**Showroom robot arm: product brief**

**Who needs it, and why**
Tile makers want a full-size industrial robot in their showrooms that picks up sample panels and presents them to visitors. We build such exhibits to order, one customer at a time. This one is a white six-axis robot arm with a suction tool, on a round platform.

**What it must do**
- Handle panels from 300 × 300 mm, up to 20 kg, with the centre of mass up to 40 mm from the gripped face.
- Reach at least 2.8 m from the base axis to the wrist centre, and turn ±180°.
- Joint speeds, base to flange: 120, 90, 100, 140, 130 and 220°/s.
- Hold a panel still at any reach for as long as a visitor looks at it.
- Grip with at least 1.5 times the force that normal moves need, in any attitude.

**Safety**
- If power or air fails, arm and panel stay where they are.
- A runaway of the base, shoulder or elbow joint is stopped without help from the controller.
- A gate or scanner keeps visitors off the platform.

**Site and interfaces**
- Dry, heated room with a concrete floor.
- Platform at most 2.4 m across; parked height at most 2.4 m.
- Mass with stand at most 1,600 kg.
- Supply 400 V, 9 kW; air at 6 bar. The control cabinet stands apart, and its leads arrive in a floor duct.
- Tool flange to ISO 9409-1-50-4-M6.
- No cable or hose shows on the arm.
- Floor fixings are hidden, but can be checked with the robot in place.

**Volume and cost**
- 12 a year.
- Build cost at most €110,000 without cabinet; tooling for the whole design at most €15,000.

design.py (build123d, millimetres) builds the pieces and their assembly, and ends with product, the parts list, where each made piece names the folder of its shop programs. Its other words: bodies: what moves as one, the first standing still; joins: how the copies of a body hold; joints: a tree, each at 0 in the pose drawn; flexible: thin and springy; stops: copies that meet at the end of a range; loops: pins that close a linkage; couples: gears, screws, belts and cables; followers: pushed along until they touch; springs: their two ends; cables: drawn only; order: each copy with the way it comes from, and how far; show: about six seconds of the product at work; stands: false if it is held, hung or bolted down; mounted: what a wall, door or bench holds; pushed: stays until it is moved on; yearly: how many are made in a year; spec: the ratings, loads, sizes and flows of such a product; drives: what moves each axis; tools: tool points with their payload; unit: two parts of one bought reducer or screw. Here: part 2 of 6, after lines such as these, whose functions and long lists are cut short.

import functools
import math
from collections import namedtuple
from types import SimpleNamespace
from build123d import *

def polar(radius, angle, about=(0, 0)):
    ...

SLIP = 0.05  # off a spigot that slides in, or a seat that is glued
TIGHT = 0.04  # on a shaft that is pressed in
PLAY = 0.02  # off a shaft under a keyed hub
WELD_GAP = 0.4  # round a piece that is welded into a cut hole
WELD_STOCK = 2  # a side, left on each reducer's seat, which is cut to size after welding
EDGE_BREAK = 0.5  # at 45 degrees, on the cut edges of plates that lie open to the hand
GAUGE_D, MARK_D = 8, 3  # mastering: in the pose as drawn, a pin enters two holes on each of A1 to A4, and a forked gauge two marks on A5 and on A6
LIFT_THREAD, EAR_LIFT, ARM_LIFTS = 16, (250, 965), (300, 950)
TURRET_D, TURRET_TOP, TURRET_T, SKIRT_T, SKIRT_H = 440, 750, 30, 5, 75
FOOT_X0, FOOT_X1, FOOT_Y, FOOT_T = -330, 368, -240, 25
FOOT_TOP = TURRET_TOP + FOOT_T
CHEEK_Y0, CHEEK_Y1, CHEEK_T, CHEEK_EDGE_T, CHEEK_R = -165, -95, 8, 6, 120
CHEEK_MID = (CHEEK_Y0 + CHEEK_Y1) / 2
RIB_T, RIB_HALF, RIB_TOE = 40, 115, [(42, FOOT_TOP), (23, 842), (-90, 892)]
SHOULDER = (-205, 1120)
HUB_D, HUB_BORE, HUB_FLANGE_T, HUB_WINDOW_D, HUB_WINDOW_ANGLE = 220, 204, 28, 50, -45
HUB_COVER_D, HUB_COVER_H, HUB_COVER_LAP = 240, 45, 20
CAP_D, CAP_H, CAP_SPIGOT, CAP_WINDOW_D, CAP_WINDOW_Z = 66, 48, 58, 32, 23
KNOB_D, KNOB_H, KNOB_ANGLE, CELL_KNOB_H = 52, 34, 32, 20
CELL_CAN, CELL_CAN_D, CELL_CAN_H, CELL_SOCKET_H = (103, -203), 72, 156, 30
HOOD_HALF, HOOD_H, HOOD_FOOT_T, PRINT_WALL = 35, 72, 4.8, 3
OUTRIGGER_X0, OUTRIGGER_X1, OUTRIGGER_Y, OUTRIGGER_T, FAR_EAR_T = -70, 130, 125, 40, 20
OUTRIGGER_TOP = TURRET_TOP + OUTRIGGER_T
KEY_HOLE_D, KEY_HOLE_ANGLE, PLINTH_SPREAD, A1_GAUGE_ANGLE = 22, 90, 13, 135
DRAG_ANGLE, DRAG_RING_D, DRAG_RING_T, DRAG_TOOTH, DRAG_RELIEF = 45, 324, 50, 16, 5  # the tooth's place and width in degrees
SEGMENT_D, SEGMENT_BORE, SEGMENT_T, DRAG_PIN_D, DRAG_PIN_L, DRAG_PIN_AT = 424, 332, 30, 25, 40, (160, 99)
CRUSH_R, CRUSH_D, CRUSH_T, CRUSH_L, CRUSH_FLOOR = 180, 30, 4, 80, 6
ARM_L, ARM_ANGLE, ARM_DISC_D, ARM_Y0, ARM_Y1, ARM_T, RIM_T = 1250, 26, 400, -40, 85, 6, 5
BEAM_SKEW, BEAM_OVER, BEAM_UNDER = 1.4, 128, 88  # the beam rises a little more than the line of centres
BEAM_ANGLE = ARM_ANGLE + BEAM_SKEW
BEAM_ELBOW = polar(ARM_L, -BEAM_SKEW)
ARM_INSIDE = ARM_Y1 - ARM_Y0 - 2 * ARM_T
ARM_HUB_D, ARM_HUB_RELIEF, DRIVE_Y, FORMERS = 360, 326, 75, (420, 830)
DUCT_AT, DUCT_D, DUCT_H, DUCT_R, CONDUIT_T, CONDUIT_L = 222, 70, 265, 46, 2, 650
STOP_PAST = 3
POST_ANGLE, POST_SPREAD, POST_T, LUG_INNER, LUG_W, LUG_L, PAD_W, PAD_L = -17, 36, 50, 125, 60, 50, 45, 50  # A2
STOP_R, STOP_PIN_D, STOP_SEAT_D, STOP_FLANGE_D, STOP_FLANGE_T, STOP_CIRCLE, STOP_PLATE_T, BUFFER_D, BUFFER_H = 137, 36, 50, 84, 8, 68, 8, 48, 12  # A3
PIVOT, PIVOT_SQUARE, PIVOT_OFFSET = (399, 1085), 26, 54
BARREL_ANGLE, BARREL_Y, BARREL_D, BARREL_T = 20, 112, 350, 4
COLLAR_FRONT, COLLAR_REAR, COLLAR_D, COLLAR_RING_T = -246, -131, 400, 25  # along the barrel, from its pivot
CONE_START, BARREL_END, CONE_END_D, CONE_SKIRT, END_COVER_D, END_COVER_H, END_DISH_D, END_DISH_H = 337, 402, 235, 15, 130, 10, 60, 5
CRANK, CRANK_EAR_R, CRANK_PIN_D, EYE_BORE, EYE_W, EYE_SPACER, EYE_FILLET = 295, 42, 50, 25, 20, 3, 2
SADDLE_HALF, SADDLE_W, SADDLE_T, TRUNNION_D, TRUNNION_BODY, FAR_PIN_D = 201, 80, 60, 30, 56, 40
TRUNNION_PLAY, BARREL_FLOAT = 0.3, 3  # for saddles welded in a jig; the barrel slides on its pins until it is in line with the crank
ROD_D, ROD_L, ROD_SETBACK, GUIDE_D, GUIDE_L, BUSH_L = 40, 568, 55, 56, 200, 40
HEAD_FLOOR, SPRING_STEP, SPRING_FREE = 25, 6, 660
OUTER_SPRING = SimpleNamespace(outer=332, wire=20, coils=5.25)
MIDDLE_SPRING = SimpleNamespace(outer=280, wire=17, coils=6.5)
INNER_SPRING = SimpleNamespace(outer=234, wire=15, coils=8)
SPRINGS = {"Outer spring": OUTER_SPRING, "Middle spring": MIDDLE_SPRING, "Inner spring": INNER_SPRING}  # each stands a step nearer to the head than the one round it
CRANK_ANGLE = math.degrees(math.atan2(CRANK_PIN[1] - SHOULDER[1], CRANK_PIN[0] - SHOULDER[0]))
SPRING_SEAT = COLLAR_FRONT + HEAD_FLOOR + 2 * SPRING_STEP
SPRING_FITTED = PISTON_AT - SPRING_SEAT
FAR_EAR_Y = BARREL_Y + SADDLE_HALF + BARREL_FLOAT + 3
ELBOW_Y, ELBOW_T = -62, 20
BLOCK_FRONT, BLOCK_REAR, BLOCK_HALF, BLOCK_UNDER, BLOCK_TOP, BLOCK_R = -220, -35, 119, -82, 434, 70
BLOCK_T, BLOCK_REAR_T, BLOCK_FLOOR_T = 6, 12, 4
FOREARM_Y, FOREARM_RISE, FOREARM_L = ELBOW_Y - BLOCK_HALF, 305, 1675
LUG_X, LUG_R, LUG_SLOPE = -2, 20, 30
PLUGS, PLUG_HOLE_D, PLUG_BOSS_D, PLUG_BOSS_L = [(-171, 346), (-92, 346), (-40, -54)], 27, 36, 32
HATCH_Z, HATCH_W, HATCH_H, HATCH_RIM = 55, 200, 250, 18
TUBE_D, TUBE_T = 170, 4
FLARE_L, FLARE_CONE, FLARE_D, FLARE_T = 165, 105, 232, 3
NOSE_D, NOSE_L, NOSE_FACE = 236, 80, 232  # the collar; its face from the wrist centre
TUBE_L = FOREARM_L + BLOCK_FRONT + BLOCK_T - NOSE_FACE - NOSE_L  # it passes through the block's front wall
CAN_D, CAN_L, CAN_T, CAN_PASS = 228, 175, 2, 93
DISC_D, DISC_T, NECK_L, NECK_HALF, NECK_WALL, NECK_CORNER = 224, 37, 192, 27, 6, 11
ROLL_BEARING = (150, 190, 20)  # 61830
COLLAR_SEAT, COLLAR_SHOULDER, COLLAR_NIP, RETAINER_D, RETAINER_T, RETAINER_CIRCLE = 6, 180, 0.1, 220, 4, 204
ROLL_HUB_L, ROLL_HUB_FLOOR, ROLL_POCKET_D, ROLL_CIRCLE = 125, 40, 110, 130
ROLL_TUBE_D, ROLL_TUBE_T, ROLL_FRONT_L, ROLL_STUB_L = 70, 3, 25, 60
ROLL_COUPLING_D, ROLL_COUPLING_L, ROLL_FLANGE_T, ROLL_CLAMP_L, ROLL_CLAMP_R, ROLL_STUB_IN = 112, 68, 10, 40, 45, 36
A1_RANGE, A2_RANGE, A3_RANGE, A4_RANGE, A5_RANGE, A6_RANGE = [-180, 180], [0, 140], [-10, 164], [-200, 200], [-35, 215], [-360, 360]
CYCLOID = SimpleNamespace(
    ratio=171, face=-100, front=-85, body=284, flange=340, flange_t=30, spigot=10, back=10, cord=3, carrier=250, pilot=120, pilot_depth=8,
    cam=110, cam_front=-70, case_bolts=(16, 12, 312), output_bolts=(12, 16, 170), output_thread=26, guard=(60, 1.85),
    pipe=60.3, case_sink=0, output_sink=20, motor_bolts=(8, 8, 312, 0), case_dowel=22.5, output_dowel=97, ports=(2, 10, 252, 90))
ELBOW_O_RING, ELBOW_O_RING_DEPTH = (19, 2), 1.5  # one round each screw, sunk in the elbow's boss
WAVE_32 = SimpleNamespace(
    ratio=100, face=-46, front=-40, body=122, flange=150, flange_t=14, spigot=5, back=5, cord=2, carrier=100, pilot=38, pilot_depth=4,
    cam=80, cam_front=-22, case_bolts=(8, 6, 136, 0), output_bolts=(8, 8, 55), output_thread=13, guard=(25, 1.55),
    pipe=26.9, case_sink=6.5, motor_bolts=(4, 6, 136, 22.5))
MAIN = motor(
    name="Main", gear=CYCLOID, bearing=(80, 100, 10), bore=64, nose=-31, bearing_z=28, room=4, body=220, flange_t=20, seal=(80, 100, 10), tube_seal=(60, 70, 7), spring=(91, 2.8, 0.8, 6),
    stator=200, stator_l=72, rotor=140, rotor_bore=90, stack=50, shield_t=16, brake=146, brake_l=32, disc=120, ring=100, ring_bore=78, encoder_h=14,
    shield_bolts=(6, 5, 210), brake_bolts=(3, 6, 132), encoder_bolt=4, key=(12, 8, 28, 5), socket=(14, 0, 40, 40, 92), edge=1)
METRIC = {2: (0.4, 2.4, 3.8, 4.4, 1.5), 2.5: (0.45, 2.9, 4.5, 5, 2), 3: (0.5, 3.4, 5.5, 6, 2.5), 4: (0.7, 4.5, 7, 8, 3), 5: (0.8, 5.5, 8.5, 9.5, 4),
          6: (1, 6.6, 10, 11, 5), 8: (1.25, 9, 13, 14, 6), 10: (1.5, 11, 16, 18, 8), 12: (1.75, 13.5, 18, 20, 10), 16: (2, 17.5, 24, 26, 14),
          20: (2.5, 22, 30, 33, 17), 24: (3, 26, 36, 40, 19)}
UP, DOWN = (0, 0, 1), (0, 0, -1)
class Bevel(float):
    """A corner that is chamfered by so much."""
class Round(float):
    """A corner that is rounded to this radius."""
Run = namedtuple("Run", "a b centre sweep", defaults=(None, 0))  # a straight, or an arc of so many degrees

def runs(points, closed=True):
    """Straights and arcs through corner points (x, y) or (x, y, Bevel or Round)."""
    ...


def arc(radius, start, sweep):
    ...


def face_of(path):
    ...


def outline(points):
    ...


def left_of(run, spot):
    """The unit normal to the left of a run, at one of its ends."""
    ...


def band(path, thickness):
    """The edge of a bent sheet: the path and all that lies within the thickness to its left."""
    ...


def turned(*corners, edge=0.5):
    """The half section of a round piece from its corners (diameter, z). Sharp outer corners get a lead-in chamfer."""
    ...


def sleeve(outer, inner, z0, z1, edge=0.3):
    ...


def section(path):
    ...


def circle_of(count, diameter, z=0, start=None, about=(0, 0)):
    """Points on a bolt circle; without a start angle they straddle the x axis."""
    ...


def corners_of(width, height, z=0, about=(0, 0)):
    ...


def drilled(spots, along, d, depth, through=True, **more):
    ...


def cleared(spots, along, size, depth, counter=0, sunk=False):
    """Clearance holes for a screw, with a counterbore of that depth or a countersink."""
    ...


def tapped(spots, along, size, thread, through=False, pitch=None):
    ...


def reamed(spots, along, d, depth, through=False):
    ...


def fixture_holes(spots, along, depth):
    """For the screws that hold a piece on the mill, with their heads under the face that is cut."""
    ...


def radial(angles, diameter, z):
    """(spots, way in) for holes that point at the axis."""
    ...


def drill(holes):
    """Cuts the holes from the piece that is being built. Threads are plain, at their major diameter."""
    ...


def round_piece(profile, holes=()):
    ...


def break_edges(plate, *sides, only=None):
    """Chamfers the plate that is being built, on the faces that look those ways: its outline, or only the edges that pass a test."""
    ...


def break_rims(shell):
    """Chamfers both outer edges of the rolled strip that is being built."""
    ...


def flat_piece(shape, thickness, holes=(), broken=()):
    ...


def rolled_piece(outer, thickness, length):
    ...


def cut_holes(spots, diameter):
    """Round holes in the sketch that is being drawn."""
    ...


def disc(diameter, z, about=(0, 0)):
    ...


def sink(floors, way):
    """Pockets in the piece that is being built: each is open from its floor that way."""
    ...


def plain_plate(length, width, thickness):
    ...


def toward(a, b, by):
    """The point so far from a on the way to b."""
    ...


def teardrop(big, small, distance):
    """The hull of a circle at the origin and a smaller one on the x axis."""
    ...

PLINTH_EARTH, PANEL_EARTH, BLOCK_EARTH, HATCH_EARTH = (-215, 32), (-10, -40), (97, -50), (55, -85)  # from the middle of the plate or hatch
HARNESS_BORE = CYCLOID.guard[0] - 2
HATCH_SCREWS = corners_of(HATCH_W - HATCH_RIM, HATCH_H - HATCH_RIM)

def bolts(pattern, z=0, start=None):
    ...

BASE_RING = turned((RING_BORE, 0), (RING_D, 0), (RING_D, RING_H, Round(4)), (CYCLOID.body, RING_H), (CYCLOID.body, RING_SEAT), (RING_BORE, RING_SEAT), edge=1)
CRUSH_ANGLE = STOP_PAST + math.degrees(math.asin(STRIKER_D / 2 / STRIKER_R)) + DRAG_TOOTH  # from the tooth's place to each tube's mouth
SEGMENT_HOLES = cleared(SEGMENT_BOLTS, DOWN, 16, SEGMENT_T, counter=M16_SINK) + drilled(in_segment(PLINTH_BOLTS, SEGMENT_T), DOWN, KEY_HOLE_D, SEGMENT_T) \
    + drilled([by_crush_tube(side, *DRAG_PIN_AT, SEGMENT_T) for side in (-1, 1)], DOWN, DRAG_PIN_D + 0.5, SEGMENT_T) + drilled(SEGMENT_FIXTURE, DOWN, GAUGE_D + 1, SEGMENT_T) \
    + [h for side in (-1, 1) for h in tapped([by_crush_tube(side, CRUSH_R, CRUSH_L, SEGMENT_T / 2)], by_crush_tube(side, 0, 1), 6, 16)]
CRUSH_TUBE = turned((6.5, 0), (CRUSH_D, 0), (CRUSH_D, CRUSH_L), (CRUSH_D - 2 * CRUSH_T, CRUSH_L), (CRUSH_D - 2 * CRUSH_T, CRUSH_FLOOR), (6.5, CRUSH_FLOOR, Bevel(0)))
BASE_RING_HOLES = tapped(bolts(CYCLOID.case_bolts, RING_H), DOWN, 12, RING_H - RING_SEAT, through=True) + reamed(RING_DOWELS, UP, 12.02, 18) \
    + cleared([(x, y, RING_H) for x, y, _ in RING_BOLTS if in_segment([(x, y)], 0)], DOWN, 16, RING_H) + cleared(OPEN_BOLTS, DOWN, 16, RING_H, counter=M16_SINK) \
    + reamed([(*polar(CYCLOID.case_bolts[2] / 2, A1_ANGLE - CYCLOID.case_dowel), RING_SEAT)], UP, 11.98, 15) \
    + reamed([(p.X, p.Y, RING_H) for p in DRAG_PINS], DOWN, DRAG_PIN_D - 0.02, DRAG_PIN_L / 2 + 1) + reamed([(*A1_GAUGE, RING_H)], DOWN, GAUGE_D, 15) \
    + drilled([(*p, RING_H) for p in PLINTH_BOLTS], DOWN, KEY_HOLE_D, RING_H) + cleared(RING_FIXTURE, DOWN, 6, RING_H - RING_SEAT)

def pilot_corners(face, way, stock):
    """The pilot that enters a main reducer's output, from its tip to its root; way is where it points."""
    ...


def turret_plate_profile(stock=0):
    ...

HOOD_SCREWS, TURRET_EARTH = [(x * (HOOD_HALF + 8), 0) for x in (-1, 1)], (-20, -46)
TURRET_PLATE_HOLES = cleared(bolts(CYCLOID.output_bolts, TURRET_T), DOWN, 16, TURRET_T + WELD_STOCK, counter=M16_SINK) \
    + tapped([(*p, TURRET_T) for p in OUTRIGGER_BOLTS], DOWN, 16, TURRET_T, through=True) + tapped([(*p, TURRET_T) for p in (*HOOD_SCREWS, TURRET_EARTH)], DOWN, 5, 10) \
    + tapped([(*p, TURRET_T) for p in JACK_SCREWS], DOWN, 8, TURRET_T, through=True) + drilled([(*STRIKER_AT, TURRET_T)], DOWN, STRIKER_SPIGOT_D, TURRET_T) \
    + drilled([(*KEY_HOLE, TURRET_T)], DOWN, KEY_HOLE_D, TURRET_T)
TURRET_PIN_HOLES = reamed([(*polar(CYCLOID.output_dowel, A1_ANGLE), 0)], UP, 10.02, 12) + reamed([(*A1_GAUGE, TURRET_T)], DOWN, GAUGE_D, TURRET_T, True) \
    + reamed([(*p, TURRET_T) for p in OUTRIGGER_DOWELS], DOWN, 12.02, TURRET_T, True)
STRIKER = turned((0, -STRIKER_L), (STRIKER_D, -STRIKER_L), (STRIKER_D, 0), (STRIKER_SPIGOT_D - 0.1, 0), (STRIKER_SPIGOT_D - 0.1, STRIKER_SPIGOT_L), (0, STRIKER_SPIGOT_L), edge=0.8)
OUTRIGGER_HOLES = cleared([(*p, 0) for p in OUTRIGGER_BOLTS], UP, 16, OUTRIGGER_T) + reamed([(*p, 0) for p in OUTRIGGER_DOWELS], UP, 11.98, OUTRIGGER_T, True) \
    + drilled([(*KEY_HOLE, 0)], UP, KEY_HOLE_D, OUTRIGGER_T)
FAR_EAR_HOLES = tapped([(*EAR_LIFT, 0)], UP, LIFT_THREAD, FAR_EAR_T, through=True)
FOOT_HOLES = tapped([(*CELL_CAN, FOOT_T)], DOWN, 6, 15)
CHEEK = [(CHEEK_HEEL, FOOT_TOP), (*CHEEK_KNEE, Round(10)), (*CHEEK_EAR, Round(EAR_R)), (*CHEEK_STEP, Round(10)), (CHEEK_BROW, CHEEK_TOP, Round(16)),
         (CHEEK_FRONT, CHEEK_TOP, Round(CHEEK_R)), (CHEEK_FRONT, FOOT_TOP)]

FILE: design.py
CHEEK_PATH = runs([toward(CHEEK[0], CHEEK[1], 1.7), *CHEEK[1:]], closed=False)
CHEEK_INSIDE = CHEEK_Y1 - CHEEK_Y0 - 2 * CHEEK_T
CHEEK_LIFTS = [r for r in CHEEK_PATH if not r.sweep and abs(left_of(r, r.a).Y) > 0.99]  # a boss under the middle of each level run
CHEEK_EDGE_HOLES = [h for r in CHEEK_LIFTS for h in drilled([(r.a + r.b) / 2 + Vector(0, 0, CHEEK_INSIDE / 2)], left_of(r, r.a), PLUG_HOLE_D, CHEEK_EDGE_T + 1)]
PIVOT_SCREWS = corners_of(PIVOT_SQUARE, PIVOT_SQUARE)
CELL_LEAD_Z = FOOT_TOP + 14
A2_GAUGE_R = 235  # on the line of the crank
# Before the motor of A2 or A3 comes off with its brake, a locking pin is pushed through the lower arm into the cheek or the elbow plate (in the pose as drawn)
A2_LOCK, A2_LOCK_D, LOCK_PLAY = (238, CRANK_ANGLE - 8.5), 30, 0.5  # radius and angle from the shoulder
CHEEK_HOLES = reamed([(*polar(A2_GAUGE_R, CRANK_ANGLE, SHOULDER), 0)], UP, GAUGE_D, CHEEK_T, True) + drilled([(*polar(*A2_LOCK, SHOULDER), 0)], UP, A2_LOCK_D + LOCK_PLAY, CHEEK_T)
OUTPUT_Y = DRIVE_Y + CYCLOID.face
HUB_STEP, HUB_L = OUTPUT_Y - CHEEK_Y0, OUTPUT_Y - CHEEK_Y0 + RIB_T + HUB_COVER_LAP
HUB_START = HUB_FLANGE_T - 3
SHOULDER_FLANGE_HOLES = cleared(bolts(CYCLOID.output_bolts), UP, 16, HUB_FLANGE_T) + reamed([(CYCLOID.output_dowel, 0, 0)], UP, 10.02, 12)
SHOULDER_FIXTURE = circle_of(4, CYCLOID.output_bolts[2] + 8, 0, 30)
SHOULDER_FIXTURE_HOLES = fixture_holes([(x, y, -WELD_STOCK) for x, y, _ in SHOULDER_FIXTURE], UP, HUB_FLANGE_T + WELD_STOCK)
SHOULDER_HUB = turned((HUB_BORE, HUB_START), (HUB_D, HUB_START), (HUB_D, HUB_STEP), (2 * RIB_HALF, HUB_STEP), (2 * RIB_HALF, HUB_L), (HUB_BORE, HUB_L), edge=1)
HUB_WINDOW = drilled(*radial([HUB_WINDOW_ANGLE], HUB_D, OUTPUT_Y - CHEEK_MID)[0], HUB_WINDOW_D, 16)
HUB_COVER_SCREWS = radial((100, 180, 260), HUB_COVER_D, HUB_COVER_LAP / 2)
HUB_COVER_BORE = 2 * RIB_HALF + 0.3
SHOULDER_COVER = turned((HUB_COVER_BORE, 0), (HUB_COVER_D, 0), (HUB_COVER_D, HUB_COVER_H, Round(4)), (CAP_SPIGOT, HUB_COVER_H), (CAP_SPIGOT, HUB_COVER_H - 6),
                        (HUB_COVER_D - 18, HUB_COVER_H - 6), (HUB_COVER_D - 18, HUB_COVER_LAP), (HUB_COVER_BORE, HUB_COVER_LAP))
SHOULDER_COVER_HOLES = [h for spots, way in HUB_COVER_SCREWS for h in tapped(spots, way, 4, 6, through=True)]
CAP_RING, CAP_RING_Z, CAP_FIT = 1.5, -2.8, CAP_SPIGOT + 0.08  # an O-ring keeps the grip when the acetal creeps or cools
CAP_GROOVE = [(CAP_FIT, CAP_RING_Z - 1, Bevel(0)), *((CAP_SPIGOT - 1.6 * CAP_RING, CAP_RING_Z + z) for z in (-1, 1)), (CAP_FIT, CAP_RING_Z + 1, Bevel(0))]
HUB_CAP = turned((CAP_SPIGOT - 8, -6), (CAP_FIT, -6), *CAP_GROOVE, (CAP_FIT, 0), (CAP_D, 0), (CAP_D, CAP_H, Round(6)), (0, CAP_H), (0, CAP_H - 5), (CAP_SPIGOT - 8, CAP_H - 5))
CAP_ROOF, CAP_LOCK_Z = CAP_WINDOW_Z + CAP_WINDOW_D / 2, 43  # the elbow's cap is slotted to go over the laid harness, and locked by a screw from inside the block
ELBOW_CAP = turned((CAP_SPIGOT - 8, -6), (CAP_SPIGOT - 0.1, -6), (CAP_SPIGOT - 0.1, 0), (CAP_D, 0), (CAP_D, CAP_H, Round(6)), (0, CAP_H), (0, CAP_ROOF), (CAP_SPIGOT - 8, CAP_ROOF))
ELBOW_CAP_HOLES = drilled(*radial([180], CAP_D, CAP_LOCK_Z)[0], 4.2, 8, False)
NEAR_PIN_L, TRUNNION_PIN = CHEEK_Y1 - CHEEK_Y0 - CHEEK_T, TRUNNION_D - TRUNNION_PLAY
NEAR_TRUNNION = turned((0, 0), (TRUNNION_BODY, 0), (TRUNNION_BODY, NEAR_PIN_L + 1), (TRUNNION_PIN, NEAR_PIN_L + 1), (TRUNNION_PIN, NEAR_PIN_L + 24), (0, NEAR_PIN_L + 24), edge=1)
NEAR_TRUNNION_HOLES = tapped(PIVOT_SCREWS, UP, 8, 20)
FAR_TRUNNION = turned((0, 0), (FAR_PIN_D, 0), (FAR_PIN_D, FAR_EAR_T + 1), (TRUNNION_PIN, FAR_EAR_T + 1), (TRUNNION_PIN, FAR_EAR_T + 24), (0, FAR_EAR_T + 24), edge=1)
PAD_MID = LUG_INNER + LUG_W / 2
STOP_LUG_HOLES = cleared([(PAD_MID, 0, POST_T / 2)], (0, 1, 0), 10, LUG_L)
PAD_HOLES = tapped([(PAD_MID, 0, POST_T / 2)], (0, -1, 0), 10, 12)
CELL_SOCKET = turned((50, 0), (CELL_CAN_D - 6, 0), (CELL_CAN_D - 6, CELL_SOCKET_H), (CELL_CAN_D - 12.4, CELL_SOCKET_H), (CELL_CAN_D - 12.4, CELL_SOCKET_H + 6), (50, CELL_SOCKET_H + 6))
CELL_SOCKET_HOLES = drilled(*radial([90], CELL_CAN_D - 6, CELL_LEAD_Z - FOOT_TOP)[0], 10, 10)
CELL_CAN_PROFILE = turned((CELL_CAN_D - 12, 0), (CELL_CAN_D, 0), (CELL_CAN_D, CELL_CAN_H, Round(4)), (7, CELL_CAN_H), (7, CELL_CAN_H - 12, Bevel(0)), (CELL_CAN_D - 12, CELL_CAN_H - 12))


def knob_profile(height):
    return turned((0, 0), (KNOB_D, 0), (KNOB_D, height, Round(0.4 * height)), (0, height))


KNOB_HOLES, CELL_KNOB_HOLES = tapped([(0, 0, 0)], UP, 8, 23), tapped([(0, 0, 0)], UP, 6, 13.5)


def make_base_ring():
    return round_piece(BASE_RING, BASE_RING_HOLES)


def make_turret_plate():
    return round_piece(turret_plate_profile(), TURRET_PLATE_HOLES + TURRET_PIN_HOLES)


def make_turret_striker():
    return round_piece(STRIKER)


def make_drag_ring():
    rim, tooth = arc(DRAG_RING_D / 2, DRAG_TOOTH / 2, 360 - DRAG_TOOTH), arc(SEGMENT_D / 2 - 2, -DRAG_TOOTH / 2, DRAG_TOOTH)
    with BuildPart() as ring:
        with BuildSketch():
            add(face_of([rim, Run(rim.b, tooth.a), tooth, Run(tooth.b, rim.a)]))
            Circle(CYCLOID.body / 2 + 0.5, mode=Mode.SUBTRACT)
        extrude(amount=DRAG_RING_T)
    return ring.part


def make_stop_segment():
    """An open ring, whose two ends stand square behind the crush tubes."""
    outer, inner = (CRUSH_ANGLE + math.degrees(math.asin(2 * CRUSH_L / d)) for d in (SEGMENT_D, SEGMENT_BORE))
    rim, bore = arc(SEGMENT_D / 2, outer, 360 - 2 * outer), arc(SEGMENT_BORE / 2, -inner, 2 * inner - 360)
    return flat_piece(face_of([rim, Run(rim.b, bore.a), bore, Run(bore.b, rim.a)]), SEGMENT_T, SEGMENT_HOLES)


def make_crush_tube():
    return round_piece(CRUSH_TUBE)


def make_turret_skirt():
    with BuildPart() as skirt:
        add(rolled_piece(TURRET_D, SKIRT_T, SKIRT_H))
        break_rims(skirt)
    return skirt.part


def make_turret_foot():
    return flat_piece(outline([(FOOT_X0, FOOT_Y), (FOOT_X1, FOOT_Y), (FOOT_X1, CHEEK_Y1), (FOOT_X0, CHEEK_Y1)]), FOOT_T, FOOT_HOLES, broken=(UP, DOWN))


def make_outer_cheek():
    with BuildPart() as cheek:
        with BuildSketch():
            add(outline(CHEEK))
            cut_holes([SHOULDER], HUB_D + WELD_GAP)
            cut_holes(corners_of(PIVOT_SQUARE, PIVOT_SQUARE, about=PIVOT), METRIC[8][1])
            cut_holes([(CELL_CAN[0], CELL_LEAD_Z)], 10)
        extrude(amount=CHEEK_T)
        break_edges(cheek, UP)
    return cheek.part


def make_inner_cheek():
    with BuildPart() as cheek:
        with BuildSketch():
            add(outline(CHEEK))
            cut_holes([SHOULDER], HUB_D + WELD_GAP)
            cut_holes([PIVOT], TRUNNION_BODY + 0.3)
            with Locations((0, FOOT_TOP)):
                RectangleRounded(2 * (HOOD_HALF - PRINT_WALL), 2 * (TURRET_TOP + HOOD_H - PRINT_WALL - FOOT_TOP), 8, mode=Mode.SUBTRACT)
        extrude(amount=CHEEK_T)
        break_edges(cheek, DOWN)
        drill(CHEEK_HOLES)
    return cheek.part


def make_cheek_edge():
    return flat_piece(band(CHEEK_PATH, CHEEK_EDGE_T), CHEEK_INSIDE, CHEEK_EDGE_HOLES)


def make_cheek_rib():
    top = SHOULDER[1] - 45
    with BuildPart() as rib:
        with BuildSketch():
            add(outline([(SHOULDER[0] - RIB_HALF, FOOT_TOP), *RIB_TOE, (SHOULDER[0] + RIB_HALF, top), (SHOULDER[0] - RIB_HALF, top)]))
            cut_holes([SHOULDER], 2 * RIB_HALF + 1)
        extrude(amount=RIB_T)
        break_edges(rib, UP)
    return rib.part


def make_shoulder_hub():
    return round_piece(SHOULDER_HUB, HUB_WINDOW)


def shoulder_flange_profile(stock=0):
    return turned((HARNESS_BORE, -6), *pilot_corners(0, -1, stock), (HUB_D, -stock, Bevel(1 + stock)), (HUB_D, HUB_START), (HUB_BORE - WELD_GAP, HUB_START), (HUB_BORE - WELD_GAP, HUB_FLANGE_T),
                  (HARNESS_BORE, HUB_FLANGE_T, Round(4)), edge=1)


def make_shoulder_flange():
    return round_piece(shoulder_flange_profile(), SHOULDER_FLANGE_HOLES + SHOULDER_FIXTURE_HOLES)


def make_shoulder_cover():
    return round_piece(SHOULDER_COVER, SHOULDER_COVER_HOLES)


def make_shoulder_cap():
    return round_piece(HUB_CAP)


def cap_slot():
    half = CAP_WINDOW_D / 2
    return Pos(0, 0, CAP_ROOF) * outline([(0, -half), (0, half), (-CAP_D / 2 - 10, half), (-CAP_D / 2 - 10, -half)])


def make_elbow_cap():
    with BuildPart() as cap:
        revolve(section(ELBOW_CAP), Axis.Z)
        sink([cap_slot()], DOWN)
        drill(ELBOW_CAP_HOLES)
    return cap.part


def make_near_trunnion():
    return round_piece(NEAR_TRUNNION, NEAR_TRUNNION_HOLES)


def make_far_trunnion():
    return round_piece(FAR_TRUNNION)


def make_stop_post():
    """A wedge on the hub, with a face square to each buffer."""
    root, tip = (Vector(reach, -PAD_L).rotate(Axis.Z, POST_SPREAD) for reach in (LUG_INNER - 35, LUG_INNER + LUG_W + 2))
    with BuildPart() as post:
        with BuildSketch():
            add(outline([(root.X, -root.Y), (tip.X, -tip.Y), (tip.X, tip.Y), (root.X, root.Y)]))
            Circle((HUB_D + WELD_GAP) / 2, mode=Mode.SUBTRACT)
        extrude(amount=POST_T)
    return post.part


def make_stop_lug():
    """x runs out from the shoulder, along the face that takes the buffer."""
    return flat_piece(outline([(x, y) for x, y, _ in corners_of(LUG_W, LUG_L, about=(PAD_MID, LUG_L / 2))]), POST_T, STOP_LUG_HOLES)


def make_shoulder_buffer():
    with BuildPart() as pad:
        with Locations((PAD_MID, 0, POST_T / 2)):
            Box(LUG_W, PAD_L, PAD_W, align=(Align.CENTER, Align.MAX, Align.CENTER))
        fillet(pad.edges().filter_by(Axis.Y), 5)
        drill(PAD_HOLES)
    return pad.part


def make_stop_buffer():
    return rolled_piece(BUFFER_D, (BUFFER_D - STOP_PIN_D - 2 * SLIP) / 2, BUFFER_H)


def make_hole_plug():  # without its ribs
    return round_piece(turned((KEY_HOLE_D - 2, -9), (KEY_HOLE_D + 0.08, -9), (KEY_HOLE_D + 0.08, 0), (KEY_HOLE_D + 4, 0), (KEY_HOLE_D + 4, 1.5), (0, 1.5), (0, 0), (KEY_HOLE_D - 2, 0), edge=0.3))


def make_outrigger():
    with BuildPart() as plate:
        with BuildSketch():
            add(outline([(OUTRIGGER_X0, OUTRIGGER_Y, Round(15)), (OUTRIGGER_X1, OUTRIGGER_Y, Round(15)), (OUTRIGGER_X1, FAR_EAR_Y + FAR_EAR_T), (OUTRIGGER_X0, FAR_EAR_Y + FAR_EAR_T)]))
        extrude(amount=OUTRIGGER_T)
        break_edges(plate, UP, DOWN)
        drill(OUTRIGGER_HOLES)
    return plate.part


def make_far_ear():
    with BuildPart() as ear:
        with BuildSketch():
            add(outline([(OUTRIGGER_X0, OUTRIGGER_TOP), (OUTRIGGER_X1, OUTRIGGER_TOP), polar(45, -41, PIVOT), polar(45, 124, PIVOT)]))
            with Locations(PIVOT):
                Circle(45)
            cut_holes([PIVOT], FAR_PIN_D + WELD_GAP)
        extrude(amount=FAR_EAR_T)
        break_edges(ear, UP, DOWN)
        break_edges(ear, UP, DOWN, only=lambda edge: edge.is_closed)  # for the trunnion's seams
        drill(FAR_EAR_HOLES)
    return ear.part


def make_harness_hood():
    def plan(half):
        return outline([(-half, CHEEK_Y1), (half, CHEEK_Y1), (half, half, Round(half - 5)), (-half, half, Round(half - 5))])

    with BuildPart() as hood:
        extrude(plan(HOOD_HALF), HOOD_H)
        for x, _ in HOOD_SCREWS:
            side = math.copysign(1, x)
            extrude(Plane.XZ * outline([(side * HOOD_HALF, 0), (x + 7 * side, 0), (x + 7 * side, HOOD_FOOT_T), (side * HOOD_HALF, 21)]), 8.5, both=True)
        extrude(plan(HOOD_HALF - PRINT_WALL), HOOD_H - PRINT_WALL, mode=Mode.SUBTRACT)
        with BuildSketch(Plane.XY.offset(HOOD_FOOT_T)):
            with Locations(*HOOD_SCREWS):
                Rectangle(16, 11)
        extrude(amount=20, mode=Mode.SUBTRACT)
        drill(cleared([(*p, 0) for p in HOOD_SCREWS], UP, 5, 6))
    return hood.part


def make_cell_socket():
    return round_piece(CELL_SOCKET, CELL_SOCKET_HOLES)


def make_lead_sleeve():  # hides the cells' lead, from the socket's bore to the inside of the cheek
    return rolled_piece(10.4, 1.5, CHEEK_Y0 + CHEEK_T - CELL_CAN[1] - 25)


def make_cell_can():
    return round_piece(CELL_CAN_PROFILE)


def make_cell_knob():
    return round_piece(knob_profile(CELL_KNOB_H), CELL_KNOB_HOLES)


def make_can_knob():
    return round_piece(knob_profile(KNOB_H), KNOB_HOLES)


def make_cell_pack():
    return round_piece(sleeve(CELL_CAN_D - 13, 16, 0, CELL_CAN_H - 18.2, edge=1))


# ---------------------------------------------------------------- lower arm (x along the beam, from the shoulder)
ARM_R = ARM_DISC_D / 2
ARM_ENDS = [(0, 0), BEAM_ELBOW]
CRANK_ON_ARM = polar(CRANK, CRANK_ANGLE - BEAM_ANGLE)
DUCTS = [polar(DUCT_AT, -BEAM_SKEW), polar(ARM_L - DUCT_AT, -BEAM_SKEW)]
ARM_HUB_L, ARM_HUB_SEAT = ARM_Y1 - ARM_Y0 - ARM_T, DRIVE_Y - CYCLOID.flange_t - ARM_Y0 - ARM_T
ARM_HUB_LAND, ARM_HUB_RECESS = 34, CYCLOID.flange + 2
HUB_FIXTURE_ANGLES = (45, 112.5, 180)  # through hub and near plate, these screws hold the arm on one fixture plate until both seats are cut
ARM_HUB_FIXTURE = [(*polar(CYCLOID.case_bolts[2] / 2, angle), ARM_HUB_SEAT) for angle in HUB_FIXTURE_ANGLES]
ARM_FIXTURE = [polar(CYCLOID.case_bolts[2] / 2, -angle - BEAM_SKEW) for angle in HUB_FIXTURE_ANGLES]
ARM_HUB_FIXTURE_HOLES = fixture_holes([(x, y, z + WELD_STOCK) for x, y, z in ARM_HUB_FIXTURE], DOWN, ARM_HUB_LAND + WELD_STOCK)
ARM_HUB_HOLES = tapped(bolts(CYCLOID.case_bolts, ARM_HUB_SEAT), DOWN, 12, ARM_HUB_LAND, through=True) + reamed([(*polar(CYCLOID.case_bolts[2] / 2, CYCLOID.case_dowel), ARM_HUB_SEAT)], DOWN, 11.98, 15)
A3_GAUGE = (191, 172)  # radius and angle from the elbow
A3_LOCK, A3_LOCK_D = (191, 162), 10
ARM_GAUGE_HOLES = reamed([(*p, 0) for p in (polar(A2_GAUGE_R, CRANK_ANGLE - BEAM_ANGLE), polar(A3_GAUGE[0], A3_GAUGE[1] - BEAM_ANGLE, BEAM_ELBOW))], UP, GAUGE_D, ARM_T, True) \
    + drilled([(*polar(A2_LOCK[0], A2_LOCK[1] - BEAM_ANGLE), 0)], UP, A2_LOCK_D + LOCK_PLAY, ARM_T) \
    + drilled([(*polar(A3_LOCK[0], A3_LOCK[1] - BEAM_ANGLE, BEAM_ELBOW), 0)], UP, A3_LOCK_D + LOCK_PLAY, ARM_T)
ARM_EARTH = polar(195, 12)  # beside the first duct, under the drive's cover
FAR_PLATE_HOLES = ARM_GAUGE_HOLES + tapped([(*ARM_EARTH, 0)], UP, 5, ARM_T, through=True)
EYE_Y = BARREL_Y - EYE_W / 2 - ARM_Y0
# The springs' 10 kN swing the stress at the fillet by 70 MPa each way, 115 with its notch, where 42CrMo4 lasts at 320; at the seam it is 20.
CRANK_PIN_PROFILE = turned((0, 0), (CRANK_PIN_D, 0), (CRANK_PIN_D, EYE_Y - EYE_SPACER), (EYE_BORE - 0.02, EYE_Y - EYE_SPACER, Round(EYE_FILLET)), (EYE_BORE - 0.02, EYE_Y + EYE_W - 0.3), (0, EYE_Y + EYE_W - 0.3))
CRANK_PIN_HOLES = tapped([(0, 0, EYE_Y + EYE_W - 0.3)], DOWN, 10, 20)
EYE_SPACER_PROFILE = turned((EYE_BORE + 0.1, 0, Bevel(EYE_FILLET)), (36, 0), (36, EYE_SPACER, Bevel(0)), (EYE_BORE + 0.1, EYE_SPACER, Bevel(0)), edge=0.3)


def arm_hub_profile(stock=0):
    """With stock on the reducer's bore and seat, which are cut to size after welding."""
    bore, seat, inner = CYCLOID.body - 2 * stock, ARM_HUB_SEAT + stock, ARM_HUB_SEAT - ARM_HUB_LAND
    return turned((ARM_HUB_RELIEF, 0), (ARM_HUB_D, 0), (ARM_HUB_D, ARM_HUB_L), (ARM_HUB_RECESS, ARM_HUB_L), (ARM_HUB_RECESS, seat), (bore, seat, Bevel(1 + 2 * stock)),
                  (bore, inner, Bevel(1 + stock)), (ARM_HUB_RELIEF, inner), edge=1)


def rim_path(centre, outward):
    """The rim of one disc, from one flange round to the other."""
    over, under = (math.degrees(math.asin(h / (ARM_R - RIM_T))) + 0.05 for h in (BEAM_OVER - centre[1], BEAM_UNDER + centre[1]))
    return [arc(ARM_R, over if outward < 0 else 180 + under, 360 - over - under)]


def flange_span(height):
    """Where a flange starts and ends: 3 short of each hub."""
    reach = [math.sqrt((ARM_HUB_D / 2 + 3) ** 2 - (height - centre[1]) ** 2) for centre in ARM_ENDS]
    return round(reach[0]), round(BEAM_ELBOW[0] - reach[1])


SHOULDER_RIM_PATH, ELBOW_RIM_PATH = rim_path(ARM_ENDS[0], -1), rim_path(ARM_ENDS[1], 1)
TOP_FLANGE, UNDER_FLANGE = flange_span(BEAM_OVER - RIM_T), flange_span(RIM_T - BEAM_UNDER)


def arm_side():
    with BuildSketch() as side:
        with Locations(*ARM_ENDS):
            Circle(ARM_R)
        add(outline([(0, -BEAM_UNDER), (BEAM_ELBOW[0], -BEAM_UNDER), (BEAM_ELBOW[0], BEAM_OVER), (0, BEAM_OVER)]))
        add(Rot(0, 0, CRANK_ANGLE - BEAM_ANGLE) * teardrop(150, CRANK_EAR_R, CRANK))  # the balancer's crank
        cut_holes([CRANK_ON_ARM], CRANK_PIN_D + WELD_GAP)
    return side.sketch


def on_crank_ear(edge):
    """Only here is a side plate's inner edge open; the rest of it lies in the seams."""
    return abs(edge.distance_to((*CRANK_ON_ARM, edge.center().Z)) - CRANK_EAR_R) < 1


def stop_track(rim):
    """The room round the elbow's boss in which the stop pin runs."""
    first, sweep = 180 - BEAM_ANGLE - A3_RANGE[1] - STOP_PAST, A3_RANGE[1] - A3_RANGE[0] + 2 * STOP_PAST
    more = math.degrees(math.asin(BUFFER_D / 2 / STOP_R))
    rim, hub = arc(rim, first - more, sweep + 2 * more), arc(HUB_D / 2 + 3, first + sweep + more, 360 - sweep - 2 * more)
    return face_of([rim, Run(rim.b, hub.a), hub, Run(hub.b, rim.a)])


def make_stop_plate():
    """Backs the two ends of the track, behind the near plate."""
    with BuildPart() as plate:
        with BuildSketch():
            Circle((ARM_HUB_RELIEF - WELD_GAP) / 2)
            add(stop_track(ARM_R), mode=Mode.SUBTRACT)
        extrude(amount=STOP_PLATE_T)
    return plate.part


def make_arm_near_plate():
    with BuildPart() as plate:
        with BuildSketch():
            add(arm_side())
            cut_holes(ARM_ENDS[:1], HUB_D + 6)
            cut_holes(ARM_FIXTURE, METRIC[6][1])
            add(Pos(*BEAM_ELBOW) * stop_track(ARM_HUB_RELIEF / 2), mode=Mode.SUBTRACT)
        extrude(amount=ARM_T)
        break_edges(plate, UP)
        break_edges(plate, DOWN, only=on_crank_ear)
        drill(ARM_GAUGE_HOLES)
    return plate.part


def make_arm_far_plate():
    with BuildPart() as plate:
        with BuildSketch():
            add(arm_side())
            cut_holes(ARM_ENDS, ARM_HUB_D + WELD_GAP)
            cut_holes(DUCTS, DUCT_D)
        extrude(amount=ARM_T)
        break_edges(plate, DOWN)
        break_edges(plate, UP, only=on_crank_ear)
        drill(FAR_PLATE_HOLES)
    return plate.part


def make_shoulder_rim():
    return flat_piece(band(SHOULDER_RIM_PATH, RIM_T), ARM_INSIDE)


def make_elbow_rim():
    return flat_piece(band(ELBOW_RIM_PATH, RIM_T), ARM_INSIDE)


def make_arm_top_flange():
    with BuildPart() as flange:
        with BuildSketch():
            Rectangle(TOP_FLANGE[1] - TOP_FLANGE[0], ARM_INSIDE, align=(Align.MIN, Align.CENTER))
            cut_holes([(x - TOP_FLANGE[0], 0) for x in ARM_LIFTS], PLUG_HOLE_D)
        extrude(amount=RIM_T)
        break_edges(flange, UP, only=GeomType.CIRCLE)
    return flange.part


def make_arm_under_flange():
    return plain_plate(UNDER_FLANGE[1] - UNDER_FLANGE[0], ARM_INSIDE, RIM_T)


def make_arm_former():
    with BuildPart() as former:
        with BuildSketch():
            with Locations(((BEAM_OVER - BEAM_UNDER) / 2, 0)):
                Rectangle(BEAM_OVER + BEAM_UNDER - 2 * RIM_T, ARM_INSIDE)
            cut_holes([(BEAM_ELBOW[1] / 2, 0)], DUCT_D + WELD_GAP)
        extrude(amount=RIM_T)
    return former.part


def make_arm_conduit():  # carries the harness through both formers
    return rolled_piece(DUCT_D, CONDUIT_T, CONDUIT_L)


def make_arm_hub():
    return round_piece(arm_hub_profile(), ARM_HUB_HOLES + ARM_HUB_FIXTURE_HOLES)


def make_eye_spacer():  # bridges the crank pin's fillet
    return round_piece(EYE_SPACER_PROFILE)


def make_crank_pin():
    return round_piece(CRANK_PIN_PROFILE, CRANK_PIN_HOLES)


DUCT_SCREWS = radial((135, 205, 280), MAIN.body, MAIN.length + MAIN.shield_t / 2)


def make_drive_cover():
    """Covers a main motor's brake and encoder, and leads the harness down into the lower arm."""
    inner, foot, slope = MAIN.body / 2 + 0.3, ARM_Y1 - DRIVE_Y, 24
    with BuildPart() as cover:
        for less, mode in ((0, Mode.ADD), (PRINT_WALL, Mode.SUBTRACT)):
            big, small, top = inner + PRINT_WALL - less, DUCT_R - less, DUCT_H - less
            shell = Solid.extrude(Pos(0, 0, foot) * teardrop(big, small, DUCT_AT), (0, 0, top - foot))
            add(shell.chamfer(slope - 0.6 * less, None, shell.edges().group_by(Axis.Z)[-1]), mode=mode)
        Box(CYCLOID.flange + 4, CYCLOID.flange, MAIN.flange_t + 14, align=(Align.CENTER, Align.CENTER, Align.MIN), mode=Mode.SUBTRACT)
        with Locations((40, 0, 0)):
            Box(MAIN.body, 2 * MAIN.body, MAIN.length - 6, align=(Align.MAX, Align.CENTER, Align.MIN), mode=Mode.SUBTRACT)
        drill([h for spots, way in DUCT_SCREWS for h in cleared([Vector(spots[0]) - Vector(way) * 4], way, 5, 6)])
    return cover.part


# ---------------------------------------------------------------- balancer (z along the barrel, from its pivot)
BARREL_START = COLLAR_REAR - COLLAR_RING_T - 8
COLLAR_CIRCLE, GUIDE_CIRCLE, END_CIRCLE = 376, 84, 108
HEAD_L = COLLAR_REAR - COLLAR_RING_T - COLLAR_FRONT
COLLAR_RING_HOLES = tapped(circle_of(8, COLLAR_CIRCLE), UP, 10, 15)
HEAD_STEPS = [(s.outer + 2, SPRING_SEAT - COLLAR_FRONT + (up - k) * SPRING_STEP) for k, s in enumerate(SPRINGS.values()) for up in (1, 0)]  # they centre each spring by its outside
BALANCER_HEAD = turned((GUIDE_D, 0), (COLLAR_D, 0, Round(8)), (COLLAR_D, HEAD_L), (BARREL_D + 1, HEAD_L), (BARREL_D + 1, HEAD_STEPS[0][1]), *HEAD_STEPS, (GUIDE_D, HEAD_FLOOR), edge=1)
BALANCER_HEAD_HOLES = cleared(circle_of(8, COLLAR_CIRCLE), UP, 10, HEAD_L, counter=23) + tapped(circle_of(4, GUIDE_CIRCLE), UP, 8, HEAD_FLOOR, through=True)
ROD_GUIDE = turned((ROD_D + 4, 0), (GUIDE_D - SLIP, 0), (GUIDE_D - SLIP, HEAD_FLOOR), (105, HEAD_FLOOR), (105, HEAD_FLOOR + 12), (GUIDE_D + 4, HEAD_FLOOR + 12), (GUIDE_D + 4, GUIDE_L), (ROD_D + 4, GUIDE_L),
                   (ROD_D + 4, GUIDE_L - BUSH_L), (ROD_D + 1.5, GUIDE_L - BUSH_L), (ROD_D + 1.5, BUSH_L), (ROD_D + 4, BUSH_L))
ROD_GUIDE_HOLES = cleared(circle_of(4, GUIDE_CIRCLE, HEAD_FLOOR), UP, 8, 12)
ROD_HOLES = tapped([(0, 0, 0)], UP, 24, 44, pitch=2) + tapped([(0, 0, ROD_L)], DOWN, 16, 35)
PISTON_STEPS = [(s.outer - 2 * s.wire - 2, -(k + down) * SPRING_STEP) for k, s in enumerate(SPRINGS.values()) for down in (0, 1)]  # and these by its inside
PISTON_D = OUTER_SPRING.outer - 6

PISTON = turned((ROD_D + 0.1, PISTON_STEPS[-1][1]), *PISTON_STEPS[::-1], (PISTON_D, 0), (PISTON_D, 14, Bevel(6)), (17.5, 14), (17.5, -SPRING_STEP), (ROD_D + 0.1, -SPRING_STEP), edge=1)
CONE_H = BARREL_END - CONE_START
CONE_PATH = runs([(BARREL_D / 2, CONE_H + CONE_SKIRT), (BARREL_D / 2, CONE_H, Round(14)), (CONE_END_D / 2, 0, Round(12)), (42, 0)], closed=False)
CONE_HOLES = tapped(circle_of(4, END_CIRCLE), UP, 4, BARREL_T, through=True)
END_COVER = turned((0, -BARREL_T), (83.5, -BARREL_T), (83.5, 0), (END_COVER_D, 0), (END_COVER_D, END_COVER_H, Round(3)), (END_DISH_D, END_COVER_H),
                   (END_DISH_D, END_COVER_H - END_DISH_H), (0, END_COVER_H - END_DISH_H))
END_COVER_HOLES = cleared(circle_of(4, END_CIRCLE, END_COVER_H), DOWN, 4, END_COVER_H, counter=4)
SADDLE_BORE, SADDLE_BORE_DEPTH = TRUNNION_D + 4, 22


def make_barrel():
    return rolled_piece(BARREL_D, BARREL_T, CONE_START - CONE_SKIRT - BARREL_START)


def spun_piece(path, thickness, holes=()):
    """A shell whose outside runs along the path, from its rim to its flat bottom at z = 0."""
    with BuildPart() as shell:
        revolve(Plane.XZ * band(path, -thickness), Axis.Z)
        if holes:
            drill(holes)
    return shell.part


def make_barrel_cone():
    return spun_piece(CONE_PATH, BARREL_T, CONE_HOLES)


def make_barrel_cover():
    return round_piece(END_COVER, END_COVER_HOLES)


def make_collar_ring():
    with BuildPart() as ring:
        with BuildSketch():
            Circle(COLLAR_D / 2)
            Circle((BARREL_D + WELD_GAP) / 2, mode=Mode.SUBTRACT)
        extrude(amount=COLLAR_RING_T)
        break_edges(ring, UP, DOWN)
        drill(COLLAR_RING_HOLES)
    return ring.part


def make_trunnion_saddle():
    """z = 0 is the outer face; the barrel's axis runs along y, beside the bore."""
    with BuildPart() as saddle:
        Box(SADDLE_W, SADDLE_T, 60, align=(Align.CENTER, Align.CENTER, Align.MAX))
        with Locations((PIVOT_OFFSET, 0, -SADDLE_HALF)):
            Cylinder(BARREL_D / 2 + 0.1, SADDLE_T, rotation=(90, 0, 0), mode=Mode.SUBTRACT)
        Cylinder(SADDLE_BORE / 2, SADDLE_BORE_DEPTH, align=(Align.CENTER, Align.CENTER, Align.MAX), mode=Mode.SUBTRACT)
    return saddle.part


def make_trunnion_bush():
    return round_piece(turned((TRUNNION_D, -18), (SADDLE_BORE + TIGHT, -18), (SADDLE_BORE + TIGHT, 0), (42, 0), (42, 2), (TRUNNION_D, 2)))


def make_balancer_head():
    return round_piece(BALANCER_HEAD, BALANCER_HEAD_HOLES)


def make_rod_guide():
    return round_piece(ROD_GUIDE, ROD_GUIDE_HOLES)


def make_rod_bush():
    return round_piece(sleeve(ROD_D + 4 + TIGHT, ROD_D + 0.08, 0, BUSH_L, edge=0.5))


def make_balancer_rod():
    with BuildPart() as rod:
        Cylinder(ROD_D / 2, ROD_L, align=(Align.CENTER, Align.CENTER, Align.MIN))
        drill(ROD_HOLES)
    return rod.part


def make_spring_piston():
    return round_piece(PISTON)


def make_outer_spring():
    return rolled_piece(OUTER_SPRING.outer, OUTER_SPRING.wire, SPRING_FITTED)


def make_middle_spring():
    return rolled_piece(MIDDLE_SPRING.outer, MIDDLE_SPRING.wire, SPRING_FITTED)


def make_inner_spring():
    return rolled_piece(INNER_SPRING.outer, INNER_SPRING.wire, SPRING_FITTED)


def make_rod_end():  # ISO 12240-4, size 25, male
    with BuildPart() as eye:
        Cylinder(32, 17, rotation=(90, 0, 0))
        with Locations((0, 0, 25)):
            Cylinder(12, 69, align=(Align.CENTER, Align.CENTER, Align.MIN))
        Sphere(17.8, mode=Mode.SUBTRACT)
    return eye.part


def make_rod_end_ball():
    with BuildPart() as ball:
        Sphere(17.75)
        Cylinder(20, EYE_W, mode=Mode.INTERSECT)
        Cylinder(EYE_BORE / 2, EYE_W, mode=Mode.SUBTRACT)
    return ball.part


# ---------------------------------------------------------------- forearm
ELBOW_BOSS = OUTPUT_Y - ELBOW_Y
STOP_SCREWS = circle_of(4, STOP_CIRCLE, about=(-STOP_R, 0))
STOP_SEAT_HOLES = drilled([(-STOP_R, 0, 0)], UP, STOP_SEAT_D, ELBOW_T) + tapped(STOP_SCREWS, UP, 8, ELBOW_T, through=True)
ELBOW_THREADS = [h._replace(counter=(ELBOW_O_RING[0] + 2 * ELBOW_O_RING[1], ELBOW_O_RING_DEPTH)) for h in tapped(bolts(CYCLOID.output_bolts, ELBOW_BOSS), DOWN, 16, 23)]
ELBOW_PLATE_HOLES = ELBOW_THREADS + reamed([(CYCLOID.output_dowel, 0, ELBOW_BOSS)], DOWN, 10.02, 12) \
    + reamed([(*polar(A3_GAUGE[0], -A3_GAUGE[1]), ELBOW_T)], DOWN, GAUGE_D, 12) \
    + drilled([(*polar(A3_LOCK[0], -A3_LOCK[1]), ELBOW_T)], DOWN, A3_LOCK_D + LOCK_PLAY, 12, False)
STOP_NOSE = ELBOW_T + 1
STOP_PIN = turned((0, -STOP_FLANGE_T), (STOP_FLANGE_D, -STOP_FLANGE_T), (STOP_FLANGE_D, 0), (STOP_SEAT_D - 0.1, 0), (STOP_SEAT_D - 0.1, STOP_NOSE), (STOP_PIN_D, STOP_NOSE),
                  (STOP_PIN_D, STOP_NOSE + BUFFER_H + 2), (0, STOP_NOSE + BUFFER_H + 2))  # with its buffer, it goes in and out through the block's hatch
STOP_PIN_HOLES = cleared(circle_of(4, STOP_CIRCLE, -STOP_FLANGE_T), UP, 8, STOP_FLANGE_T)
BLOCK_INNER = BLOCK_HALF - BLOCK_T
BLOCK_PATH = runs([(BLOCK_HALF, BLOCK_UNDER), (BLOCK_HALF, BLOCK_TOP, Round(BLOCK_R)), (-BLOCK_HALF, BLOCK_TOP, Round(BLOCK_R)), (-BLOCK_HALF, BLOCK_UNDER)], closed=False)
LUG_TIP = (LUG_X + LUG_R / math.tan(math.radians(LUG_SLOPE / 2)), BLOCK_UNDER)
LUG_ROOT = (BLOCK_REAR, BLOCK_UNDER + (LUG_TIP[0] - BLOCK_REAR) * math.tan(math.radians(LUG_SLOPE)))
BLOCK_SIDE = [(BLOCK_FRONT, BLOCK_UNDER), (*LUG_TIP, Round(LUG_R)), LUG_ROOT, (BLOCK_REAR, BLOCK_TOP + 1), (BLOCK_FRONT, BLOCK_TOP + 1)]
BLOCK_FLOOR_PATH = runs([*BLOCK_SIDE[:2], toward(LUG_ROOT, LUG_TIP, 2.4)], closed=False)
BLOCK_FRONT_HOLES = tapped([(x, HATCH_Z + y, 0) for x, y, *_ in (*HATCH_SCREWS, BLOCK_EARTH)], UP, 5, BLOCK_T, through=True)
ROLL_SEAT = BLOCK_REAR_T - WELD_STOCK
BLOCK_REAR_HOLES = tapped(circle_of(WAVE_32.case_bolts[0], WAVE_32.case_bolts[2], ROLL_SEAT, 0, (0, FOREARM_RISE)), DOWN, 6, ROLL_SEAT, through=True) \
    + tapped([(BLOCK_HALF - CAP_LOCK_Z, 0, BLOCK_REAR_T)], DOWN, 4, BLOCK_REAR_T, through=True)
BLOCK_FIXTURE = circle_of(4, 2 * CAN_PASS, about=(0, FOREARM_RISE))  # they hold the block on the mill, under the can
BLOCK_FIXTURE_HOLES = cleared(BLOCK_FIXTURE, UP, 6, BLOCK_REAR_T)
PLUG_BOSS = turned((PLUG_HOLE_D, 0), (PLUG_BOSS_D, 0), (PLUG_BOSS_D, PLUG_BOSS_L), (0, PLUG_BOSS_L), (0, 10), (PLUG_HOLE_D, 10))
PLUG_BOSS_HOLES = tapped([(0, 0, PLUG_BOSS_L)], DOWN, 16, PLUG_BOSS_L - 10, through=True)
FLARE_PATH = runs([(FLARE_D / 2, FLARE_L), (FLARE_D / 2, FLARE_CONE, Round(40)), (TUBE_D / 2 + 6, 0, Round(6)), ((TUBE_D + WELD_GAP) / 2, 0)], closed=False)
NOSE_SPIGOT = TUBE_D - 2 * TUBE_T - WELD_GAP
A4_GAUGE_R, RETAINER_SCREWS, RETAINER_FLOOR = 105, circle_of(4, RETAINER_CIRCLE), COLLAR_SEAT + COLLAR_NIP
COLLAR_HOLES = reamed([(A4_GAUGE_R, 0, RETAINER_FLOOR)], UP, GAUGE_D, 8) + tapped([(x, y, RETAINER_FLOOR) for x, y, _ in RETAINER_SCREWS], UP, 4, 8)
CAN_PATH = runs([(CAN_D / 2, CAN_L), (CAN_D / 2, 0, Round(10)), (0, 0)], closed=False)
CAN_STUDS = corners_of(*polar(WAVE_32.case_bolts[2], KNOB_ANGLE))
CAN_HOLES = cleared(CAN_STUDS, UP, 8, CAN_T)


def block_wall(under, inset=BLOCK_T):
    half, top, radius = BLOCK_HALF - inset, BLOCK_TOP - inset, Round(BLOCK_R - inset)
    return outline([(half, under), (half, top, radius), (-half, top, radius), (-half, under)])


def elbow_plate_profile(stock=0):
    return turned((CAP_SPIGOT, 0), (ARM_DISC_D, 0, Round(3)), (ARM_DISC_D, ELBOW_T), (HUB_D, ELBOW_T), (HUB_D, ELBOW_BOSS + stock, Bevel(1 + stock)), *pilot_corners(ELBOW_BOSS, 1, stock)[::-1],
                  (CAP_SPIGOT, ELBOW_BOSS + 6), edge=1)


def make_elbow_plate():
    return round_piece(elbow_plate_profile(), STOP_SEAT_HOLES + ELBOW_PLATE_HOLES)


def make_stop_pin():
    return round_piece(STOP_PIN, STOP_PIN_HOLES)


def make_block_shell():
    """x across the block, y up, z toward the rear."""
    with BuildPart() as shell:
        extrude(block_wall(BLOCK_UNDER - 1, inset=0), 1 - BLOCK_FRONT, both=True)
        extrude(Plane.ZY * outline(BLOCK_SIDE), BLOCK_HALF + 1, both=True, mode=Mode.INTERSECT)
        chamfer(shell.edges(Select.NEW), EDGE_BREAK)
        extrude(block_wall(BLOCK_UNDER - 1), 1 - BLOCK_FRONT, both=True, mode=Mode.SUBTRACT)
        drill(drilled([(-BLOCK_HALF, z, x) for x, z in PLUGS], (1, 0, 0), PLUG_HOLE_D, BLOCK_T, sink=PLUG_HOLE_D + 2 * EDGE_BREAK))
        drill(drilled([(BLOCK_HALF, 0, -STOP_R)], (-1, 0, 0), STOP_FLANGE_D + 4, BLOCK_T))
        drill(drilled([(BLOCK_HALF, CLAMP_HOLE[1], CLAMP_HOLE[0])], (-1, 0, 0), KEY_HOLE_D, BLOCK_T))  # the way to the roll coupling's clamp
    return shell.part


def make_block_floor():
    return flat_piece(band(BLOCK_FLOOR_PATH, BLOCK_FLOOR_T), 2 * BLOCK_INNER)


def make_block_front():
    with BuildPart() as wall:
        with BuildSketch():
            add(block_wall(BLOCK_UNDER + BLOCK_FLOOR_T))
            cut_holes([(0, FOREARM_RISE)], TUBE_D + WELD_GAP)
            with Locations((0, HATCH_Z)):
                RectangleRounded(HATCH_W - 2 * HATCH_RIM, HATCH_H - 2 * HATCH_RIM, 10, mode=Mode.SUBTRACT)
        extrude(amount=BLOCK_T)
        drill(BLOCK_FRONT_HOLES)
    return wall.part


def block_rear_plan():
    with BuildSketch() as plan:
        add(block_wall(-28))
        cut_holes([(0, FOREARM_RISE)], WAVE_32.body)
        cut_holes([(0, FOREARM_RISE - CAN_PASS)], 30)
        SlotCenterPoint((BLOCK_HALF, 0), (BLOCK_HALF - CAP_WINDOW_Z, 0), CAP_WINDOW_D, mode=Mode.SUBTRACT)
    return plan.sketch


def roll_seat():
    return disc(WAVE_32.flange + 2, ROLL_SEAT, (0, FOREARM_RISE))


def make_block_rear():
    with BuildPart() as wall:
        extrude(block_rear_plan(), BLOCK_REAR_T, dir=UP)
        sink([roll_seat()], UP)
        drill(BLOCK_REAR_HOLES + BLOCK_FIXTURE_HOLES)
    return wall.part


def make_plug_boss():
    return round_piece(PLUG_BOSS, PLUG_BOSS_HOLES)


def make_forearm_tube():
    return rolled_piece(TUBE_D, TUBE_T, TUBE_L)


def make_forearm_flare():
    return spun_piece(FLARE_PATH, FLARE_T)


def collar_profile():
    """The retainer's recess and the bearing's seat lie at the end away from the seam."""
    recess, seat, shoulder = RETAINER_D + 2, ROLL_BEARING[1], COLLAR_SEAT + ROLL_BEARING[2]
    return turned((recess, 0), (NOSE_D, 0, Round(3)), (NOSE_D, 16, Round(10)), (TUBE_D + 2, NOSE_L), (NOSE_SPIGOT, NOSE_L), (NOSE_SPIGOT, NOSE_L + 8), (154, NOSE_L + 8), (154, NOSE_L - 8),
                  (164, NOSE_L - 8), (COLLAR_SHOULDER, 40), (COLLAR_SHOULDER, shoulder, Bevel(0)), (seat, shoulder), (seat, RETAINER_FLOOR), (recess, RETAINER_FLOOR), edge=1)


def make_forearm_collar():
    return round_piece(collar_profile(), COLLAR_HOLES)


def make_bearing_retainer():
    with BuildPart() as ring:
        with BuildSketch():
            Circle(RETAINER_D / 2)
            Circle(COLLAR_SHOULDER / 2, mode=Mode.SUBTRACT)
            cut_holes(RETAINER_SCREWS, METRIC[4][1])
            SlotCenterPoint((RETAINER_D / 2 + 5, 0), (A4_GAUGE_R, 0), GAUGE_D + 2, mode=Mode.SUBTRACT)  # the way for the gauge pin
        extrude(amount=RETAINER_T)
    return ring.part


def make_motor_can():
    return spun_piece(CAN_PATH, CAN_T, CAN_HOLES)


# ---------------------------------------------------------------- roll tube and neck
A4_X = BLOCK_REAR - WELD_STOCK + WAVE_32.flange_t
ROLL_TUBE_L = FOREARM_L + A4_X + WAVE_32.face - ROLL_COUPLING_L + ROLL_STUB_IN - ROLL_STUB_L - NECK_L - ROLL_HUB_L - ROLL_FRONT_L
ROLL_SPIGOT = ROLL_TUBE_D - 2 * ROLL_TUBE_T - 0.2
STUB = SimpleNamespace(shaft=ROLL_TUBE_D, key=MAIN.key, keys=[ROLL_STUB_IN / 2])
ROLL_STUB = turned((44, 0), (STUB.shaft - PLAY, 0), (STUB.shaft - PLAY, ROLL_STUB_L), (ROLL_SPIGOT, ROLL_STUB_L), (ROLL_SPIGOT, ROLL_STUB_L + 6), (44, ROLL_STUB_L + 6), edge=1)
CLAMP_Z, CLAMP_SEAT, CLAMP_SLIT = ROLL_COUPLING_L - ROLL_CLAMP_L / 2, 12, 2
CLAMP_HOLE = (A4_X + WAVE_32.face - CLAMP_Z, FOREARM_RISE - ROLL_CLAMP_R)  # in the block's far side
ROLL_COUPLING_HOLES = cleared(bolts(WAVE_32.output_bolts, start=0), UP, 8, ROLL_FLANGE_T) + tapped([(-ROLL_CLAMP_R, -CLAMP_SLIT / 2, CLAMP_Z)], (0, -1, 0), 10, 38, through=True) \
    + cleared([(-ROLL_CLAMP_R, ROLL_COUPLING_D / 2, CLAMP_Z)], (0, -1, 0), 10, ROLL_COUPLING_D / 2, counter=ROLL_COUPLING_D / 2 - CLAMP_SEAT)
